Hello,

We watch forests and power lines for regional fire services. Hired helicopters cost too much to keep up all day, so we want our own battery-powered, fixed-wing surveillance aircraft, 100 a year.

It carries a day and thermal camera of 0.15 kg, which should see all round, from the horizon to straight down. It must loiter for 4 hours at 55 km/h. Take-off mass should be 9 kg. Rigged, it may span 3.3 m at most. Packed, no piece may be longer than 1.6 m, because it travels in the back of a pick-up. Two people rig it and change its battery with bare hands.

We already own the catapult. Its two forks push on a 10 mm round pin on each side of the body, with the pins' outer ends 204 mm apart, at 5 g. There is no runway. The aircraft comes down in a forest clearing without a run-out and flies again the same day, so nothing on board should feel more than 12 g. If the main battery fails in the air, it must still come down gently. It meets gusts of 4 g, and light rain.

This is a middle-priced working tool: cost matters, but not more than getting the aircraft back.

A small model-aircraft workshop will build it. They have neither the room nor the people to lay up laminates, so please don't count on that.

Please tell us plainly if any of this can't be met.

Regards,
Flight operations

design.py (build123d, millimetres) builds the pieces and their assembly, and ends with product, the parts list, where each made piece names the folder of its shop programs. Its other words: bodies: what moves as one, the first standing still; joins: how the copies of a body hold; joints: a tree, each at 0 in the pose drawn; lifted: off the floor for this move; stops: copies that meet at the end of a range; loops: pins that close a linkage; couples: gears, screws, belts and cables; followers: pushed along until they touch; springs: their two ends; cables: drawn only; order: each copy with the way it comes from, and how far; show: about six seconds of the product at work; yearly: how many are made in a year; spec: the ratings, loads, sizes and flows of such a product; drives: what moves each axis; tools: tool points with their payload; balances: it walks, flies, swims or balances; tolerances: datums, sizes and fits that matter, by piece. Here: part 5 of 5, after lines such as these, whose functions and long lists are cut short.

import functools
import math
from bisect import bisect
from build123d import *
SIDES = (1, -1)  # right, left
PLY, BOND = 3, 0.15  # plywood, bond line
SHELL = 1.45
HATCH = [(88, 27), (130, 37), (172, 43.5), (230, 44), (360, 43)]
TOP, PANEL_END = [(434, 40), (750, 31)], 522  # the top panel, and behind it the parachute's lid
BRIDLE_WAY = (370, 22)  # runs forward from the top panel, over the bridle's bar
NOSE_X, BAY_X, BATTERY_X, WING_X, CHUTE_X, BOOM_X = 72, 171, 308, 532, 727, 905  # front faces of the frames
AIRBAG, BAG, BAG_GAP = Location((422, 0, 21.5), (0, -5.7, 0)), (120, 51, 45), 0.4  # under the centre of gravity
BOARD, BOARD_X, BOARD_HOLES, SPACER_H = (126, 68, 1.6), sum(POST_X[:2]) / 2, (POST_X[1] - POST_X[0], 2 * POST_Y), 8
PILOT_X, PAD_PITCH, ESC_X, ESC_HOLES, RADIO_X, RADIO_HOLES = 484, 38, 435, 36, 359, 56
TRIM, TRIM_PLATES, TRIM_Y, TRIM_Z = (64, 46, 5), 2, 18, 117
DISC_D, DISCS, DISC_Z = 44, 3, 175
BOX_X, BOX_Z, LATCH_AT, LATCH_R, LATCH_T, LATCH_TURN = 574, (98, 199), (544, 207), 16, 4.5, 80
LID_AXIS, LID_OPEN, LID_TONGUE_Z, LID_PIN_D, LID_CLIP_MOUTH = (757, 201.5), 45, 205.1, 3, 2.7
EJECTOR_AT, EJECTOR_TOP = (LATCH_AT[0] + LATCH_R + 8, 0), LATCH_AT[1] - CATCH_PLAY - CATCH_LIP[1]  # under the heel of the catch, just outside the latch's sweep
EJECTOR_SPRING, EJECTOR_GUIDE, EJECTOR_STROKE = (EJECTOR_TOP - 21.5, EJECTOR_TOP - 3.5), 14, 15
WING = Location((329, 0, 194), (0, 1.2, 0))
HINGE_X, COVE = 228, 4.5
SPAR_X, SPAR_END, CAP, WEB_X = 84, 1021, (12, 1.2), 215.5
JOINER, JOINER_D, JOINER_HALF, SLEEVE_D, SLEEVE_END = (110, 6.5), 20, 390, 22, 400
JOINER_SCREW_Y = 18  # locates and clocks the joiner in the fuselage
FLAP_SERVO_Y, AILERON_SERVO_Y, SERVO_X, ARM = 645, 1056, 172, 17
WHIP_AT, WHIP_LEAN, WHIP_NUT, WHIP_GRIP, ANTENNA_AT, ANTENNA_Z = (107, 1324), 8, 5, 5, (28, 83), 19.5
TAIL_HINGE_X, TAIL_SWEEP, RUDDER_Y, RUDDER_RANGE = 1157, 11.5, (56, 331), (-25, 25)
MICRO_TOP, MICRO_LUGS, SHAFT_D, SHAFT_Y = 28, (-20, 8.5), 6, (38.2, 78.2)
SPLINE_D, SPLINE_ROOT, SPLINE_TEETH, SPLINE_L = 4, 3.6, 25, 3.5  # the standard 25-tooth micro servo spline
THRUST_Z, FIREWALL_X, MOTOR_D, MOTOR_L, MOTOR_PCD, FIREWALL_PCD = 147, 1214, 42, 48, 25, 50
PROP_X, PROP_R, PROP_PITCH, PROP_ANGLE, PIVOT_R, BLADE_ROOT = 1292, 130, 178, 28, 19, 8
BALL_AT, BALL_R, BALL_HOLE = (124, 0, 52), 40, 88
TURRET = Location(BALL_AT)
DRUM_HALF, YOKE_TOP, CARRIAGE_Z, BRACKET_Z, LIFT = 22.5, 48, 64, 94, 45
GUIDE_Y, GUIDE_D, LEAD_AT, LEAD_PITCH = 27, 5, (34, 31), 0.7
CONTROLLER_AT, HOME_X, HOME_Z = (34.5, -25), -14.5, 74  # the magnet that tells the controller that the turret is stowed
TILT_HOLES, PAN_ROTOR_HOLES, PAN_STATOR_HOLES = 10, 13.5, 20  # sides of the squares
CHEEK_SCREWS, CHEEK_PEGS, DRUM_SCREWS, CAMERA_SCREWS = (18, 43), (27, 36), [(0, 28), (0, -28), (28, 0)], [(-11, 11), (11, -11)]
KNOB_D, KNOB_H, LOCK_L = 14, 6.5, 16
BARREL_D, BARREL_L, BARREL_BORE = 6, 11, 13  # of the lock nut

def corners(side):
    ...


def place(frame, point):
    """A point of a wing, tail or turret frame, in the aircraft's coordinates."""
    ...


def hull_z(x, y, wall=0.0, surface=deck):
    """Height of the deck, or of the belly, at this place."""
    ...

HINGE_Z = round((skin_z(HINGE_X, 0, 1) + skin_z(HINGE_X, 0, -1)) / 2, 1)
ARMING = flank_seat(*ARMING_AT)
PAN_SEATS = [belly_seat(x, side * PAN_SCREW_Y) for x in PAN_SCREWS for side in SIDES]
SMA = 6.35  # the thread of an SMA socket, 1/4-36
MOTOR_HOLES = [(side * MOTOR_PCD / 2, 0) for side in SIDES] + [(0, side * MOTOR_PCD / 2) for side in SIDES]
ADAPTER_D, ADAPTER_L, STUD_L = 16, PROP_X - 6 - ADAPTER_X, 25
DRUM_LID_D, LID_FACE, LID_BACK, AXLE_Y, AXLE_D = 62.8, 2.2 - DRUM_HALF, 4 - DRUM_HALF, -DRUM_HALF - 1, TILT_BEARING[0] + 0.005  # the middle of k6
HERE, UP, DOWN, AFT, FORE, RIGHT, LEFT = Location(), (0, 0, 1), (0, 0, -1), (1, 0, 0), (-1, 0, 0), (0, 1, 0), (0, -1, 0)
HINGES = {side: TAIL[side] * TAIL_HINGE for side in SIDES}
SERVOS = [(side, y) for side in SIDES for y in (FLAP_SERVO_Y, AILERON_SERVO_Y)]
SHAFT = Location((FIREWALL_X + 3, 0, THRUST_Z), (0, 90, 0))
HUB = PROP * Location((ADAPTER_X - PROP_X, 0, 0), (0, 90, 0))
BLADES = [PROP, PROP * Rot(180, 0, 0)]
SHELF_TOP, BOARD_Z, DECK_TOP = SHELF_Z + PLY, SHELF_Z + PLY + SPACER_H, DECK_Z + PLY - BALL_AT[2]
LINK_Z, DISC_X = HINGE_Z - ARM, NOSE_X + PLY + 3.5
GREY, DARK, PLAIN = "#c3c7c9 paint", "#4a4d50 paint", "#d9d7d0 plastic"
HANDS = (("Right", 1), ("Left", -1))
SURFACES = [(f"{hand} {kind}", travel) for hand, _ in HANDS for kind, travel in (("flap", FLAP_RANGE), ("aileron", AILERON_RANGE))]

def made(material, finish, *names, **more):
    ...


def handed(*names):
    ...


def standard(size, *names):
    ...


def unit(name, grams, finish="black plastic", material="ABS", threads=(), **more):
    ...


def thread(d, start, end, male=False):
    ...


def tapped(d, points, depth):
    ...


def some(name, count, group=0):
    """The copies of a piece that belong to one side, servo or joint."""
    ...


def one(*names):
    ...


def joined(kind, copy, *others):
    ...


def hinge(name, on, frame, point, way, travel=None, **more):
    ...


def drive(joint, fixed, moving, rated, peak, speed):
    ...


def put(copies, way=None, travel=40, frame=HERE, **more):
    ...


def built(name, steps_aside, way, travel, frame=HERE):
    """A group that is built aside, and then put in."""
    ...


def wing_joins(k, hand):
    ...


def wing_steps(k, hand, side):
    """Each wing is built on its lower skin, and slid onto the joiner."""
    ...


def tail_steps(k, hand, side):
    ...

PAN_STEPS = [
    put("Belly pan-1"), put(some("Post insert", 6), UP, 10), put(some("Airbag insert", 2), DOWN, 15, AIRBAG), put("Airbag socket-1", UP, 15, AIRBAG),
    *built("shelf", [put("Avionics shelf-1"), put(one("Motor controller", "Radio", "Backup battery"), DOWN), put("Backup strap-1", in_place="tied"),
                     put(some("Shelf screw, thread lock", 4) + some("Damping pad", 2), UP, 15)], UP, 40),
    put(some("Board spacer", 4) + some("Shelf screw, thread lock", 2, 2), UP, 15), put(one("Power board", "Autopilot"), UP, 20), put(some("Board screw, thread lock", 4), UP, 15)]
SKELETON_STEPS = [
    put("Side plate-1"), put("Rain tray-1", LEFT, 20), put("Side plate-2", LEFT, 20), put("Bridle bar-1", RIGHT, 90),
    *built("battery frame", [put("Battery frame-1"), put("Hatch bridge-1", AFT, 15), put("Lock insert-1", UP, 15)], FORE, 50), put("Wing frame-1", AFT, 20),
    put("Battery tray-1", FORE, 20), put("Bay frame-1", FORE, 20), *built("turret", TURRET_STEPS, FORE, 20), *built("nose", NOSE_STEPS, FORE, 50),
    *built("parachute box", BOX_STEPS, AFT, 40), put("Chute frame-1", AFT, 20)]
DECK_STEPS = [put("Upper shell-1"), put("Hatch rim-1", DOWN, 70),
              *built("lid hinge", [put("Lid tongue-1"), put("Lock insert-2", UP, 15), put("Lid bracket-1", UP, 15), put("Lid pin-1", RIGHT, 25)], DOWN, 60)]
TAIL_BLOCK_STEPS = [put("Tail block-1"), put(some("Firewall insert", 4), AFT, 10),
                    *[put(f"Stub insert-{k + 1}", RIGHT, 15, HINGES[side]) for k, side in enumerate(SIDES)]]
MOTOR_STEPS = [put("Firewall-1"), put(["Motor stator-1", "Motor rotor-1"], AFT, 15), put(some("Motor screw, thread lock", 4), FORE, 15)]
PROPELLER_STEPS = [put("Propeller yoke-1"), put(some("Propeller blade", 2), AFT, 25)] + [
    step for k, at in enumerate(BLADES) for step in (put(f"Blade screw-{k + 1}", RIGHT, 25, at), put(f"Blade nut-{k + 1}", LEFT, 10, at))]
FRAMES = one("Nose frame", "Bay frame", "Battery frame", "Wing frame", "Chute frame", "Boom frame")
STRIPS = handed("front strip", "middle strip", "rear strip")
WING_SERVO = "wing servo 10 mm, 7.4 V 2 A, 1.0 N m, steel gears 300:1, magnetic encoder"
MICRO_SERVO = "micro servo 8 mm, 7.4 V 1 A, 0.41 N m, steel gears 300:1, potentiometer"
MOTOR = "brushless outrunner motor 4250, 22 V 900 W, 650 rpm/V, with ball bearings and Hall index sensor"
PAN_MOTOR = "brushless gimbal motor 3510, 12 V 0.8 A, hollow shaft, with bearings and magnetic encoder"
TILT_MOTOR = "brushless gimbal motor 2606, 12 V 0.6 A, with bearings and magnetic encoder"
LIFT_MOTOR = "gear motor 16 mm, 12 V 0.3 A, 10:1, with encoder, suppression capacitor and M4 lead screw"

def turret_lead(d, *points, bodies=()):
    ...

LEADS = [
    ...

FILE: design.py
    turret_lead(1.2, (HOME_X, -4, 78.5), (HOME_X, -9, 78.5), (-3, -9, 78.5), (-3, -9, 89), (CONTROLLER_AT[0] - 12, -9, 89)),
    turret_lead(2, (27, -9, DECK_TOP + 9), (27, -9, 147), (0, 0, 147), (0, 0, CARRIAGE_Z + 15), bodies=["airframe"] + ["turret lift"] * 3),
    turret_lead(1.6, (27, -15.5, DECK_TOP + 9), (27, -15.5, 147), (0, -15.5, 147), (0, -15.5, CARRIAGE_Z), bodies=["airframe"] + ["turret lift"] * 3),
    turret_lead(1.6, (0, 1.5, CARRIAGE_Z - 8), (0, 1.5, 43), (0, 31, 43), (0, 31, 13), bodies=["camera pan"] * 4),
    turret_lead(1.2, (0, -1.5, CARRIAGE_Z - 8), (0, -1.5, 43), (0, -32.8, 43), (0, -32.8, 0), (0, LID_BACK, 0), bodies=["camera pan"] * 4 + ["camera tilt"]),
]

product = {
    "name": "UAS Korp fixed-wing surveillance UAV",
    "yearly": 100,
    "pieces": {
        **made("ASA", GREY, "Lower shell", "Upper shell", *handed("upper skin", "lower skin")),
        **made("PA12", GREY, "Battery hatch", "Bridle cover", "Parachute lid", "Ventral fin", "Chin collar", "Front skid", "Rear skid", "Belly pan", "Tail panel", "Ruddervator",
               "Servo cover", *handed("fairing", "winglet", "flap", "aileron", "tail stub")),
        **made("PA12", "#a9a8a6 paint", "Top panel"),
        **made("PA12", DARK, "Probe holder", *handed("lamp holder")),
        **made("PA12", GREY, "Turret yoke", "Turret cheek", "Camera drum"),
        **made("PA12", PLAIN, "Hatch bridge", "Parachute box", "Lid tongue", "Lid bracket", "Lock collar", "Servo frame", "Tail block", "Carriage",
               "Lift bracket", "Hatch rim", "Belly rim", "Rain tray", *STRIPS, *handed("tip rib")),
        **made("foam", "#9fc3d9 foam", *handed("nose core", "main core")),  # rigid, closed-cell
        **made("plywood", "plywood", "Nose frame", "Bay frame", "Battery frame", "Wing frame", "Chute frame", "Boom frame", "Longeron", "Side plate", "Avionics shelf",
               "Battery tray", "Turret deck", "Root cap", "Inner rib", "Hinge rib", "Short rib", "Main web", "Rear web", "Aileron web"),
        **made("phenolic laminate", "#7a4a26 plastic", "Centre sleeve", "Locating sleeve", "Wing sleeve"),
        **made("stainless steel 304", "stainless steel", "Ejector spring"),
        **made("mild steel S235", "zinc steel", "Trim plate", "Trim disc"),
        **made("stainless steel 303", "stainless steel", "Guide rod", "Ejector"),
        **made("aluminium 6061-T6", "aluminium", "Horn", "Firewall", "Propeller yoke", "Tail shaft", "Drive dog", "Drum lid", "Bearing cup"),
        **made("aluminium 7075-T6", "anodised aluminium", "Bridle bar", "Launch bar"),
        **made("aluminium 7075-T6", "anodised aluminium", "Joiner", threads=[thread(3, (0, JOINER_SCREW_Y, JOINER_D / 2), (0, JOINER_SCREW_Y, JOINER_D / 2 - 2))]),
        **made("aluminium 7075-T6", "aluminium", "Propeller adapter",
               threads=[thread(6, (0, 0, ADAPTER_L + STUD_L), (0, 0, ADAPTER_L + 10), True), thread(4, (8, 0, 8), (2, 0, 8))]),
        **made("aluminium 7075-T6", "aluminium", "Spinner nut", threads=[thread(6, (0, 0, 0), (0, 0, 13))]),
        **made("aluminium 7075-T6", "#4a4d50 anodised aluminium", "Lock nut", threads=[thread(4, (0, 0, -BARREL_L), (0, 0, BARREL_BORE - BARREL_L - 2))]),
        **{f"{where} lock screw, thread lock": unit("knurled thumb screw M4 x 16, head 14, with a reusable nylon locking patch (DIN 267-28)", 3, "#4a4d50 anodised aluminium",
                                                    "aluminium", [thread(4, (0, 0, -LOCK_L), (0, 0, -2), True)]) for where in ("Wing", "Tail", "Cover", "Winglet")},
        **made("brass C360", "brass", "Lift nut", threads=[thread(4, (0, 0, -1.5), (0, 0, 10))]),
        **made("FR4", "green", "Power board"),
        "Spar cap": unit("pultruded carbon strip 12 x 1.2", 20, "black", "carbon fibre"),
        "Outer spar": unit("carbon tube 10 x 8", 26, "black", "carbon fibre"),
        "Locating tube": unit("carbon tube 8 x 6", 8.5, "black", "carbon fibre"),
        "Tail rod": unit("carbon tube 8 x 6", 9, "black", "carbon fibre"),
        "Propeller blade": unit("carbon folding propeller blade 10 x 7, root 8", 8, "#26282a plastic", "carbon fibre"),
        "Blade screw": unit("propeller blade bolt M3 x 22, plain shank 15, class 12.9", 1.5, "blackened steel", "steel", [thread(3, (0, 0, -22), (0, 0, -15), True)]),
        "Motor stator": unit(MOTOR, 120, "aluminium", "aluminium", tapped(3, MOTOR_HOLES, 6)),
        "Motor rotor": unit(MOTOR, 85, "aluminium", "steel"),
        "Wing servo": unit(WING_SERVO, 26, "aluminium", "aluminium"),
        "Servo arm": unit(WING_SERVO, 2, "black plastic", "PA6-GF30"),
        "Micro servo": unit(MICRO_SERVO, 8.5, "aluminium", "aluminium"),
        "Micro output": unit(MICRO_SERVO, 0.5, "steel", "steel", [thread(2, (0, MICRO_TOP + SPLINE_L, 0), (0, MICRO_TOP - 2, 0))]),
        "Latch": unit("aluminium servo arm, 25 teeth, 4 spline, 18 long", 1.8, "aluminium", "aluminium"),
        "Clevis": unit("clevis M2", 1, "steel", "stainless steel", [thread(2, (20, 0, 0), (12, 0, 0))]),
        "Pan stator": unit(PAN_MOTOR, 32, "black", "aluminium", tapped(2.5, corners(PAN_STATOR_HOLES), 4.5)),
        "Pan rotor": unit(PAN_MOTOR, 26, "black", "aluminium", tapped(2.5, corners(PAN_ROTOR_HOLES), 4.5)),
        "Tilt stator": unit(TILT_MOTOR, 14, "black", "aluminium", tapped(2, corners(TILT_HOLES), 4.5)),
        "Tilt rotor": unit(TILT_MOTOR, 12, "black", "aluminium", tapped(2, corners(TILT_HOLES), 4.5)),
        "Lift motor": unit(LIFT_MOTOR, 28, "steel", "steel", tapped(2, [(0, side * 5.5) for side in SIDES], 4.5)),
        "Lead screw": unit(LIFT_MOTOR, 7, "steel", "stainless steel", [thread(4, (0, 0, -82), (0, 0, -4), True)]),
        "Guide bush": unit("dry-running polymer plain bearing 5 x 7 x 8", 0.2, "dark grey plastic", "PA6-GF30"),
        **{name: unit("dry-running polymer plain bearing 2 x 3.5 x 3", 0.03, "dark grey plastic", "PA6-GF30") for name in ("Hinge bush", "Tip bush")},
        "Shaft bush": unit("dry-running polymer plain bearing 6 x 7 x 6", 0.1, "dark grey plastic", "PA6-GF30"),
        "Slip ring": unit("capsule slip ring 12.5, 12 ways, 2 A", 4),
        "Slip ring rotor": unit("capsule slip ring 12.5, 12 ways, 2 A", 1),
        "Damper": unit("rubber mount 10 x 10, M3 both ends", 2, "black rubber", "rubber EPDM", [thread(3, (0, 0, 0), (0, 0, 4)), thread(3, (0, 0, 10), (0, 0, 6))]),
        "Camera": unit("day and thermal camera module, 12 V 5 W, Ethernet video", 110, "black", "aluminium",
                       [thread(2, (x, LID_BACK, z), (x, LID_BACK + 5, z)) for x, z in CAMERA_SCREWS]),
        "Camera window": unit("multispectral window 37 x 1.5", 6, "clear", "glass"),
        "Turret controller": unit("three-axis gimbal controller module, 6 to 12 V 2 A, two supply inputs, serial command port and Ethernet pass-through", 12),
        "Home switch": unit("Hall switch module, 5 V 0.02 W", 1),
        "Battery": unit("lithium-ion battery pack 6S7P, 21.6 V 35 Ah 756 Wh, with 50 A fuse, protection, thermistor, carrying handle and lead", 3100, "#2a4f9c plastic"),
        "Battery socket": unit("XT60 connector pair, anti-spark, 60 A", 4, "#e0b818 plastic", "PA6"),
        "Battery plug": unit("XT60 connector pair, anti-spark, 60 A", 4, "#e0b818 plastic", "PA6"),
        "Battery strap": unit("hook-and-loop strap 25 x 600", 14, "black fabric", "fabric", flexible=True),
        "Backup strap": unit("releasable cable tie 5 x 150", 1, "black plastic", "PA6", flexible=True),
        "Backup battery": unit("lithium iron phosphate backup battery 9.9 V 0.45 Ah 10 A, with protection, balancer, thermistor and switch input", 42, "#2a4f9c plastic"),
        "Motor controller": unit("brushless motor controller, 25.2 V 60 A, with current limit, brake, propeller parking, second logic supply input 6 to 12 V and heat sink",
                                 75, "aluminium", "aluminium", tapped(3, [(side * ESC_HOLES / 2, 0) for side in SIDES], 6)),
        "Radio": unit("data and video radio, 12 V 8 W, Ethernet and serial ports, two antennas", 105, "aluminium", "aluminium", tapped(3, [(side * RADIO_HOLES / 2, 0) for side in SIDES], 6)),
        "Autopilot": unit("autopilot with inertial and pressure sensors, 5 V 2.5 W, with a second supply input 6 to 12 V", 45),
        "Damping pad": unit("self-adhesive foam pad 14 x 36 x 4", 0.3, "black foam", "foam"),
        "Hatch seal": unit("self-adhesive soft EPDM foam seal 3 x 3, closed-cell, 10 kPa at 25% (ASTM D1056 2A0)", 1, "black foam", "foam"),
        "Socket mount": unit("double-sided EPDM foam tape 12 x 2", 0.4, "black foam", "foam"),
        "Satellite receiver": unit("sealed satellite receiver with patch antenna and compass, 5 V 0.5 W", 30),
        "Backup receiver": unit("backup radio receiver, 5 V 0.3 W", 5),
        "Whip socket": unit("SMA bulkhead socket with pigtail", 5, "brass", "brass", [thread(SMA, (0, 0, WHIP_NUT + 4), (0, 0, 0), True)]),
        "Antenna nut": unit("SMA bulkhead nut, gold plated", 1.5, "brass", "brass", [thread(SMA, (0, 0, 0), (0, 0, WHIP_NUT))]),
        "Whip antenna": unit("whip antenna 100, SMA", 7, "#3c3e40 plastic", threads=[thread(SMA, (0, 0, 0), (0, 0, 4.5))]),
        "Stub antenna": unit("stub antenna 11 x 63, SMA", 9, "#55585a plastic", threads=[thread(SMA, (0, 0, 0), (0, 0, 7))]),
        "Antenna socket": unit("SMA bulkhead socket with flange", 4, "#c9c2a8 nickel", "brass", [thread(SMA, (0, 0, 8), (0, 0, 2), True)]),
        "Pitot probe": unit("pitot-static tube 4 x 56", 3, "#6a6c6e stainless steel", "stainless steel"),
        "Airspeed sensor": unit("differential pressure sensor, 5 V 0.05 W", 4),
        "Green lamp": unit("LED navigation lamp 8, green, 5 V 0.5 W", 1, "#2f7f55 plastic", "PC"),
        "Red lamp": unit("LED navigation lamp 8, red, 5 V 0.5 W", 1, "#d8742a plastic", "PC"),
        "Wing plug": unit("keyed blind-mate plug, 12 ways, 5 A", 5),
        "Wing socket": unit("keyed blind-mate socket, 12 ways, 5 A", 5),
        "Arming socket": unit("arming switch, XT60 socket and shorting plug, 60 A", 11),
        "Arming plug": unit("arming switch, XT60 socket and shorting plug, 60 A", 5, "#c0281e plastic"),
        "Parachute": unit("packed parachute 4 m2 with pilot chute and two-leg bridle", 330, "#e8641e fabric", "fabric"),
        "Airbag": unit("packed landing airbag 17 l, vented, with two 16 g CO2 cartridges, valve 6 to 8 V 1 A, plug and flap", 220, "#c3c7c9 plastic"),
        "Airbag socket": unit("keyed blind-mate panel socket, sealed, 3 ways, 3 A", 2),
        "Board spacer": unit("hexagon spacer M3 x 8, male and female", 1.6, "nickel", "brass",
                             [thread(3, (0, 0, -8), (0, 0, 0), True), thread(3, (0, 0, SPACER_H), (0, 0, SPACER_H - 5.5))]),
        **standard("BEARING 688", "Tilt bearing outer ring", "Tilt bearing inner ring"),
        **standard("TAPPING 2.2x6.5", "Servo screw", "Cover screw", "Micro screw", "Cheek screw", "Drum screw"),
        **standard("ISO4762 M2x6", "Latch screw, thread lock", "Dog screw, thread lock", "Lift motor screw, thread lock", "Tilt stator screw, thread lock",
                   "Tilt rotor screw, thread lock", "Camera screw, thread lock"),
        **standard("ISO4762 M2.5x8", "Pan stator screw, thread lock", "Pan rotor screw, thread lock"),
        **standard("ISO4762 M3x6", "Damper screw, thread lock", "Board screw, thread lock"),
        **standard("ISO4762 M3x8", "Shelf screw, thread lock", "Firewall screw, thread lock", "Motor screw, thread lock"),
        **standard("ISO7380 M3x6", "Belly screw, thread lock", "Airbag screw, nylon patch"), **standard("ISO7380 M3x4", "Joiner screw, thread lock"),
        **standard("ISO4762 M3x16", "Stub screw"), **standard("ISO4762 M4x20", "Trim screw"), **standard("ISO4017 M5x40", "Disc bolt"),
        **standard("ISO10511 M3", "Blade nut"), **standard("ISO10511 M4", "Trim nut"), **standard("ISO4035 M5", "Disc bolt nut, thread lock"), **standard("DIN466 M5", "Disc nut"),
        **standard("ISO7089 M4", "Trim washer"), **standard("ISO7089 M5", "Disc washer"), **standard("DIN137 M5", "Disc spring washer"), **standard("ISO7089 M6", "Propeller washer"),
        **standard("INSERT M3x4", "Firewall insert", "Stub insert", "Rim insert", "Post insert", "Airbag insert"), **standard("INSERT M4x5", "Collar insert"),
        **standard("INSERT M4x6", "Lock insert", "Winglet insert"), **standard("MAGNET 6x3", "Home magnet"),
        **standard("ISO2338 2x18", "Hinge pin", "Tip pin"), **standard("ISO2338 2x10", "Crank pin"), **standard("ISO2338 2x6", "Clevis pin", "Drive pin"),
        **standard("ISO2338 3x20", "Lid pin"), **standard("ROD M2x30", "Pushrod"), **standard("ISO4032 M2", "Pushrod nut"),
        **standard("ISO4026 M4x6", "Set screw, thread lock"), **standard("DIN6799 4", "Guide clip", "Ejector clip"),
    },
    "bodies": {
        "airframe": ["Lower shell-1"],
        **{name.lower(): [f"{name}-1", f"Horn-{j + 1}", *some("Hinge pin", 2, j)] for j, (name, _) in enumerate(SURFACES)},
        **{f"{name.lower()} servo": [f"Servo arm-{j + 1}"] for j, (name, _) in enumerate(SURFACES)},
        **{f"{name.lower()} link": [f"Pushrod-{j + 1}", *some("Pushrod nut", 2, j), *some("Clevis", 2, j), *some("Clevis pin", 2, j)]
           for j, (name, _) in enumerate(SURFACES)},
        **{f"{hand.lower()} ruddervator": [f"{name}-{k + 1}" for name in ("Ruddervator", "Tail shaft", "Crank pin", "Tip pin", "Drive dog", "Dog screw, thread lock", "Micro output")]
           for k, (hand, _) in enumerate(HANDS)},
        "propeller": one("Motor rotor", "Propeller adapter", "Set screw, thread lock", "Drive pin", "Propeller yoke", "Propeller washer", "Spinner nut")
                     + some("Blade screw", 2) + some("Blade nut", 2),
        **{f"blade {k + 1}": [f"Propeller blade-{k + 1}"] for k in range(2)},
        "latch": ["Latch-1", "Latch screw, thread lock-1", "Micro output-3"],
        "parachute lid": ["Parachute lid-1", "Lid tongue-1", "Lock insert-2", "Cover lock screw, thread lock-2"],
        "ejector": ["Ejector-1", *some("Ejector clip", 2)],
        "lead screw": ["Lead screw-1"],
        "turret lift": one("Carriage", "Lift nut", "Pan stator", "Slip ring", "Home magnet") + some("Guide rod", 2) + some("Guide clip", 2)
                       + some("Pan stator screw, thread lock", 4),
        "camera pan": one("Turret yoke", "Turret cheek", "Pan rotor", "Slip ring rotor", "Tilt stator", "Bearing cup", "Tilt bearing outer ring")
                      + some("Pan rotor screw, thread lock", 4) + some("Tilt stator screw, thread lock", 4) + some("Cheek screw", 2),
        "camera tilt": one("Camera drum", "Drum lid", "Camera", "Camera window", "Tilt rotor", "Tilt bearing inner ring")
                       + some("Tilt rotor screw, thread lock", 4) + some("Drum screw", 3) + some("Camera screw, thread lock", 2),
    },
    "joins": [
        *joined("glue", "Lower shell-1", "Upper shell-1", *FRAMES,
                *one(*STRIPS, "Tail block", "Belly rim", "Launch bar", "Ventral fin", "Chin collar", "Front skid", "Rear skid", "Arming socket")),
        *joined("glue", "Upper shell-1", *FRAMES, *one(*STRIPS, "Tail block", "Hatch rim", "Centre sleeve", "Locating sleeve", "Lid bracket")),
        *joined("glue", "Lid bracket-1", "Lid pin-1"), *joined("glue", "Hatch rim-1", "Hatch seal-1"), *joined("glue", "Belly rim-1", "Battery frame-1", "Wing frame-1"),
        *[join for k in (1, 2) for join in joined("glue", f"Longeron-{k}", *FRAMES[1:], *one(*STRIPS[k - 1::2], "Tail block"))
          + joined("glue", f"Side plate-{k}", *one("Battery frame", "Wing frame", "Rain tray", "Centre sleeve", "Locating sleeve", "Bridle bar", "Launch bar"))
          + joined("glue", f"Ruddervator-{k}", f"Tail shaft-{k}", f"Tip pin-{k}") + joined("press", f"Tail shaft-{k}", f"Crank pin-{k}")
          + joined("glue", f"Tail panel-{k}", f"Shaft bush-{k}", f"Tip bush-{k}") + joined("glue", "Tail block-1", f"Tail rod-{k}")
          + joined("glue", "Carriage-1", f"Guide rod-{k}")],
        *joined("glue", "Turret deck-1", "Nose frame-1", "Bay frame-1"), *joined("glue", "Battery tray-1", "Bay frame-1", "Battery frame-1"),
        *joined("glue", "Parachute box-1", "Wing frame-1", "Chute frame-1"), *joined("glue", "Hatch bridge-1", "Battery frame-1", "Battery socket-1"),
        *joined("glue", "Carriage-1", "Lift nut-1", "Slip ring-1", "Home magnet-1"), *joined("glue", "Pan rotor-1", "Slip ring rotor-1"),
        *joined("glue", "Lift bracket-1", *some("Guide bush", 4)), *joined("glue", "Camera drum-1", "Camera window-1"),
        *joined("glue", "Turret cheek-1", "Bearing cup-1"),
        *joined("glue", "Right tip rib-1", "Whip socket-1"), *joined("glue", "Locating sleeve-1", "Locating tube-1"),
        *joined("glue", "Belly pan-1", "Airbag socket-1"),
        *joined("press", "Drum lid-1", "Tilt bearing inner ring-1"), *joined("press", "Propeller adapter-1", "Drive pin-1"),
        *joined("rests", "Parachute-1", "Parachute box-1"),
        # The top panel and the bridle's cover are also caught by their tongues and lips
        *joined("rests", "Top panel-1", "Centre sleeve-1", "Locating sleeve-1"), *joined("rests", "Bridle cover-1", "Bridle bar-1", "Centre sleeve-1"),
        # These stick by tape, and peel off to be changed
        *joined("glue", "Turret deck-1", "Turret controller-1", "Home switch-1"), *joined("glue", "Rain tray-1", "Satellite receiver-1"),
        *[join for pad in some("Damping pad", 2) for join in joined("glue", pad, "Avionics shelf-1", "Autopilot-1")], *joined("glue", "Servo frame-2", "Backup receiver-1"),
        # The straps close by hook and loop, and by a ratchet
        *joined("tie", "Battery strap-1", "Battery-1", "Battery tray-1"), *joined("tie", "Backup strap-1", "Backup battery-1", "Avionics shelf-1"),
        # The inserts are knurled, and set hot
        *joined("press", "Hatch bridge-1", "Lock insert-1"), *joined("press", "Lid tongue-1", "Lock insert-2"),
        *joined("press", "Tail block-1", *some("Firewall insert", 4), *some("Stub insert", 2)),
        *joined("press", "Belly rim-1", *some("Rim insert", 6)), *joined("press", "Belly pan-1", *some("Post insert", 6), *some("Airbag insert", 2)),
        *[join for k, (hand, _) in enumerate(HANDS) for join in wing_joins(k, hand)],
        *[join for j, (name, _) in enumerate(SURFACES) for join in joined("glue", f"{name}-1", f"Horn-{j + 1}", *some("Hinge pin", 2, j))],
        # Each pin is the clevis's own, fast in one prong; the other prong springs off it
        *[[f"Clevis-{n + 1}", f"Clevis pin-{n + 1}", "press"] for n in range(2 * len(SURFACES))],
    ],
    "joints": [
        *[joint for (name, travel), (side, y) in zip(SURFACES, SERVOS) for joint in (
            hinge(f"{name.lower()} servo", "airframe", WING, (SERVO_X, side * y, HINGE_Z), RIGHT, travel),
            hinge(f"{name.lower()} link", f"{name.lower()} servo", WING, (SERVO_X, side * y, LINK_Z), RIGHT),
            hinge(name.lower(), "airframe", WING, (HINGE_X, side * y, HINGE_Z), RIGHT, travel))],
        *[hinge(f"{hand.lower()} ruddervator", "airframe", HINGES[side], (0, MICRO_TOP, 0), (0, side, 0), RUDDER_RANGE) for hand, side in HANDS],
        hinge("propeller", "airframe", SHAFT, (0, 0, MOTOR_L / 2), DOWN),
        *[hinge(f"blade {k + 1}", "propeller", at, (0, 0, PIVOT_R), RIGHT, (0, 90), holds_by="load") for k, at in enumerate(BLADES)],
        hinge("latch", "airframe", HERE, (LATCH_AT[0], 0, LATCH_AT[1]), UP, (0, LATCH_TURN)),
        # The latch holds the lid shut, and the air opens it; past its stop it snaps off the pin and flies away on its line
        hinge("parachute lid", "airframe", HERE, (LID_AXIS[0], 0, LID_AXIS[1]), RIGHT, (0, LID_OPEN), after={"latch": LATCH_TURN}, holds_by="load"),
        {"name": "ejector", "type": "slide", "on": "airframe", "moves": "ejector", "at": (*EJECTOR_AT, EJECTOR_SPRING[0]), "axis": UP, "range": [0, EJECTOR_STROKE]},
        {"name": "turret lift", "type": "slide", "on": "airframe", "moves": "turret lift", "at": place(TURRET, (0, GUIDE_Y, BRACKET_Z)), "axis": DOWN,
         "range": [0, LIFT], "lifted": True},  # it comes out in flight only
        hinge("lead screw", "airframe", TURRET, (*LEAD_AT, BRACKET_Z), UP),
        hinge("camera pan", "turret lift", TURRET, (0, 0, CARRIAGE_Z - 8), UP),
        hinge("camera tilt", "camera pan", TURRET, (0, 0, 0), LEFT, (-10, 100)),
    ],
    "loops": [{"between": [f"{name.lower()} link", name.lower()], "at": place(WING, (HINGE_X, side * y, LINK_Z)), "axis": RIGHT}
              for (name, _), (side, y) in zip(SURFACES, SERVOS)],
    "couples": [{"follows": "lead screw", "drive": "turret lift", "ratio": 360 / LEAD_PITCH, "between": ["Lead screw-1", "Lift nut-1"]}],
    "followers": [{"joint": "ejector", "between": ["Ejector-1", "Parachute lid-1"], "toward": 1}],
    "stops": [{"joint": "turret lift", "at": 0, "between": ["Carriage-1", "Lift bracket-1"]},
              {"joint": "turret lift", "at": LIFT, "between": ["Guide clip-1", "Lift bracket-1"]},
              {"joint": "parachute lid", "at": 0, "between": ["Parachute lid-1", "Wing frame-1"]},
              {"joint": "parachute lid", "at": LID_OPEN, "between": ["Lid tongue-1", "Upper shell-1"]},
              {"joint": "ejector", "at": EJECTOR_STROKE, "between": ["Ejector clip-1", "Parachute box-1"]},
              *[{"joint": f"blade {k + 1}", "at": at, "between": [f"Propeller blade-{k + 1}", "Propeller yoke-1"]} for k in range(2) for at in (0, 90)]],
    "springs": [{"copy": "Ejector spring-1", "from": ["airframe", [*EJECTOR_AT, EJECTOR_SPRING[0]]], "to": ["ejector", [*EJECTOR_AT, EJECTOR_SPRING[1]]]}],
    "drives": [
        *[drive(f"{name.lower()} servo", f"Wing servo-{j + 1}", f"Servo arm-{j + 1}", 0.4, 1.0, 400) for j, (name, _) in enumerate(SURFACES)],
        *[drive(joint, f"Micro servo-{k + 1}", f"Micro output-{k + 1}", 0.15, 0.41, 600) for k, joint in enumerate(("right ruddervator", "left ruddervator", "latch"))],
        drive("propeller", "Motor stator-1", "Motor rotor-1", 0.6, 0.85, 73000),
        drive("turret lift", "Lift motor-1", "Lead screw-1", 20, 45, 12),
        drive("camera pan", "Pan stator-1", "Pan rotor-1", 0.06, 0.1, 120),
        drive("camera tilt", "Tilt stator-1", "Tilt rotor-1", 0.025, 0.05, 120),
    ],
    "tools": [{"on": "Camera-1", "at": BALL_AT, "payload_kg": 0.15}],
    "balances": True,
    "cables": [core for lead in LEADS for core in lead],
    "order": [
        put("Lower shell-1"), *built("belly rim", [put("Belly rim-1"), *[put(f"Rim insert-{k + 1}", UP, 10, at) for k, at in enumerate(PAN_SEATS)]], UP, 170),
        *built("skeleton", SKELETON_STEPS, UP, 230), put("Boom frame-1", UP, 110), *built("tail block", TAIL_BLOCK_STEPS, UP, 90),
        put("Launch bar-1", RIGHT, 210), put(["Arming socket-1", "Arming plug-1"], UP, 40, ARMING),
        *[step for k, (hand, side) in enumerate(HANDS)
          for step in built(f"{hand.lower()} chine", [put(f"Longeron-{k + 1}"), *[put(strip, (0, side, 0), 70) for strip in one(*STRIPS[k::2])]], UP, 90)],
        put("Satellite receiver-1", UP, 30), put(["Battery socket-1", "Battery plug-1"], UP, 60),

        *built("deck", DECK_STEPS, UP, 100), put(one("Centre sleeve", "Locating sleeve"), RIGHT, 200),
        *[step for k, (hand, side) in enumerate(HANDS) for step in (
            put(f"{hand} fairing-1", (0, side, 0), 70), put(f"Socket mount-{k + 1}", (0, side, 0), 25), put(f"Wing socket-{k + 1}", (0, side, 0), 25),
            put(f"Antenna socket-{k + 1}", UP, 20, WING), put(f"Stub antenna-{k + 1}", UP, 15, WING))],
        put(one("Ventral fin", "Chin collar", "Front skid", "Rear skid"), DOWN), *built("motor", MOTOR_STEPS, AFT, 40),
        put(some("Firewall screw, thread lock", 4), AFT, 70),
        *[step for k, (hand, side) in enumerate(HANDS) for step in tail_steps(k, hand, side)],
        put("Joiner-1", RIGHT, 500), put("Joiner screw, thread lock-1", UP, 30, WING), put("Locating tube-1", RIGHT, 240),
        # The avionics go in last, from below, when every lead of the airframe has been plugged to them.
        *built("belly pan", PAN_STEPS, DOWN, 150), *[put(f"Belly screw, thread lock-{k + 1}", UP, 15, at) for k, at in enumerate(PAN_SEATS)],
        put("Airbag-1", DOWN, 55, AIRBAG), put(some("Airbag screw, nylon patch", 2), DOWN, 15, AIRBAG),
        *[step for k, (hand, side) in enumerate(HANDS) for step in wing_steps(k, hand, side)],
        # Both legs of the bridle are tied and inspected from above, before the two covers go on.
        put("Parachute-1", UP, 130),
        *[put(cover, path=[(7, 0, 1), (0, 0, 50)], turn={"at": [x, 0, hull_z(x, 0)], "axis": LEFT, "angle": 8})
          for cover, x in (("Bridle cover-1", BRIDLE_WAY[0]), ("Top panel-1", TOP[0][0]))],
        # The lid's catch slides forward under the latch; in service the lid shuts with the latch open.
        put("Parachute lid-1", path=[(6.5, 0, 0), (0, 0, 30)], turn={"at": [WING_X + PLY, 0, hull_z(WING_X + PLY, 0, SHELL)], "axis": LEFT, "angle": 0.45}),
        put("Cover lock screw, thread lock-2", UP, 25),
        put("Battery-1", UP, 190), put("Battery strap-1", in_place="tied"),
        *[put(copy, path=[(38 - TRIM[2] * k, 0, 0), (0, 0, 70)]) for k, copy in enumerate(some("Trim disc", DISCS) + one("Disc spring washer", "Disc nut"))],
        put("Hatch seal-1", UP, 30),
        put("Battery hatch-1", path=[(6, 0, 2), (3, 0, 3), (0, 0, 60)], turn={"at": [HATCH[0][0], 0, hull_z(HATCH[0][0], 0)], "axis": LEFT, "angle": 3}),
        put("Cover lock screw, thread lock-1", UP, 25),
        put("Propeller adapter-1", AFT, 25), put("Set screw, thread lock-1", AFT, 15, HUB), put("Drive pin-1", AFT, 30),
        *built("propeller", PROPELLER_STEPS, AFT, 35),
        put("Propeller washer-1", AFT, 20), put("Spinner nut-1", AFT, 20),
    ],
    "show": [
        {"move": {"propeller": 720, "right flap servo": 25, "left flap servo": 25}, "seconds": 1, "steady": True},
        {"move": {"propeller": 1440, "turret lift": LIFT, "right flap servo": 0, "left flap servo": 0,
                  "right ruddervator": -20, "left ruddervator": -20}, "seconds": 1, "steady": True},
        {"move": {"propeller": 2160, "right aileron servo": 20, "left aileron servo": -20, "right ruddervator": 25, "left ruddervator": -25,
                  "camera tilt": 45, "camera pan": 90}, "seconds": 1, "steady": True},
        {"move": {"propeller": 2880, "right aileron servo": -20, "left aileron servo": 20, "right ruddervator": -25, "left ruddervator": 25,
                  "camera tilt": 90, "camera pan": -90}, "seconds": 1.5, "steady": True},
        {"move": {"propeller": 3060 + PROP_ANGLE + 90, "right aileron servo": 0, "left aileron servo": 0, "right ruddervator": 0, "left ruddervator": 0,
                  "camera tilt": 0, "camera pan": 0, "turret lift": 0, "latch": LATCH_TURN}, "seconds": 1},  # the propeller parks level
        {"move": {"blade 1": 90, "blade 2": 90, "parachute lid": LID_OPEN}, "seconds": 0.8},
    ],
    "tolerances": {"Drum lid": {"features": [{"at": [AXLE_D / 2, AXLE_Y - 2, 0], "size": "js6"}]},
                   "Bearing cup": {"features": [{"at": [0, 0, 3], "size": "H7"}]}},
    "spec": {"grams": 9000, "size": [1326, 3000, None], "volts": 21.6, "watts": 160, "run_hours": 4, "use": "outdoor",
             "loads": [{"on": "Launch bar-1", "newtons": 500, "way": FORE},  # launch at 5 g
                       {"on": "Battery-1", "newtons": 320, "way": DOWN},  # touchdown on the airbag, at 10.5 g
                       {"on": "Bridle bar-1", "newtons": 500, "way": [0.7, 0, 0.7]},  # the parachute opens
                       {"on": "Main web-1", "newtons": 140, "way": UP, "at": place(WING, (SPAR_X, 700, 6))}]},  # a gust of 4 g, less the wing's own weight
}
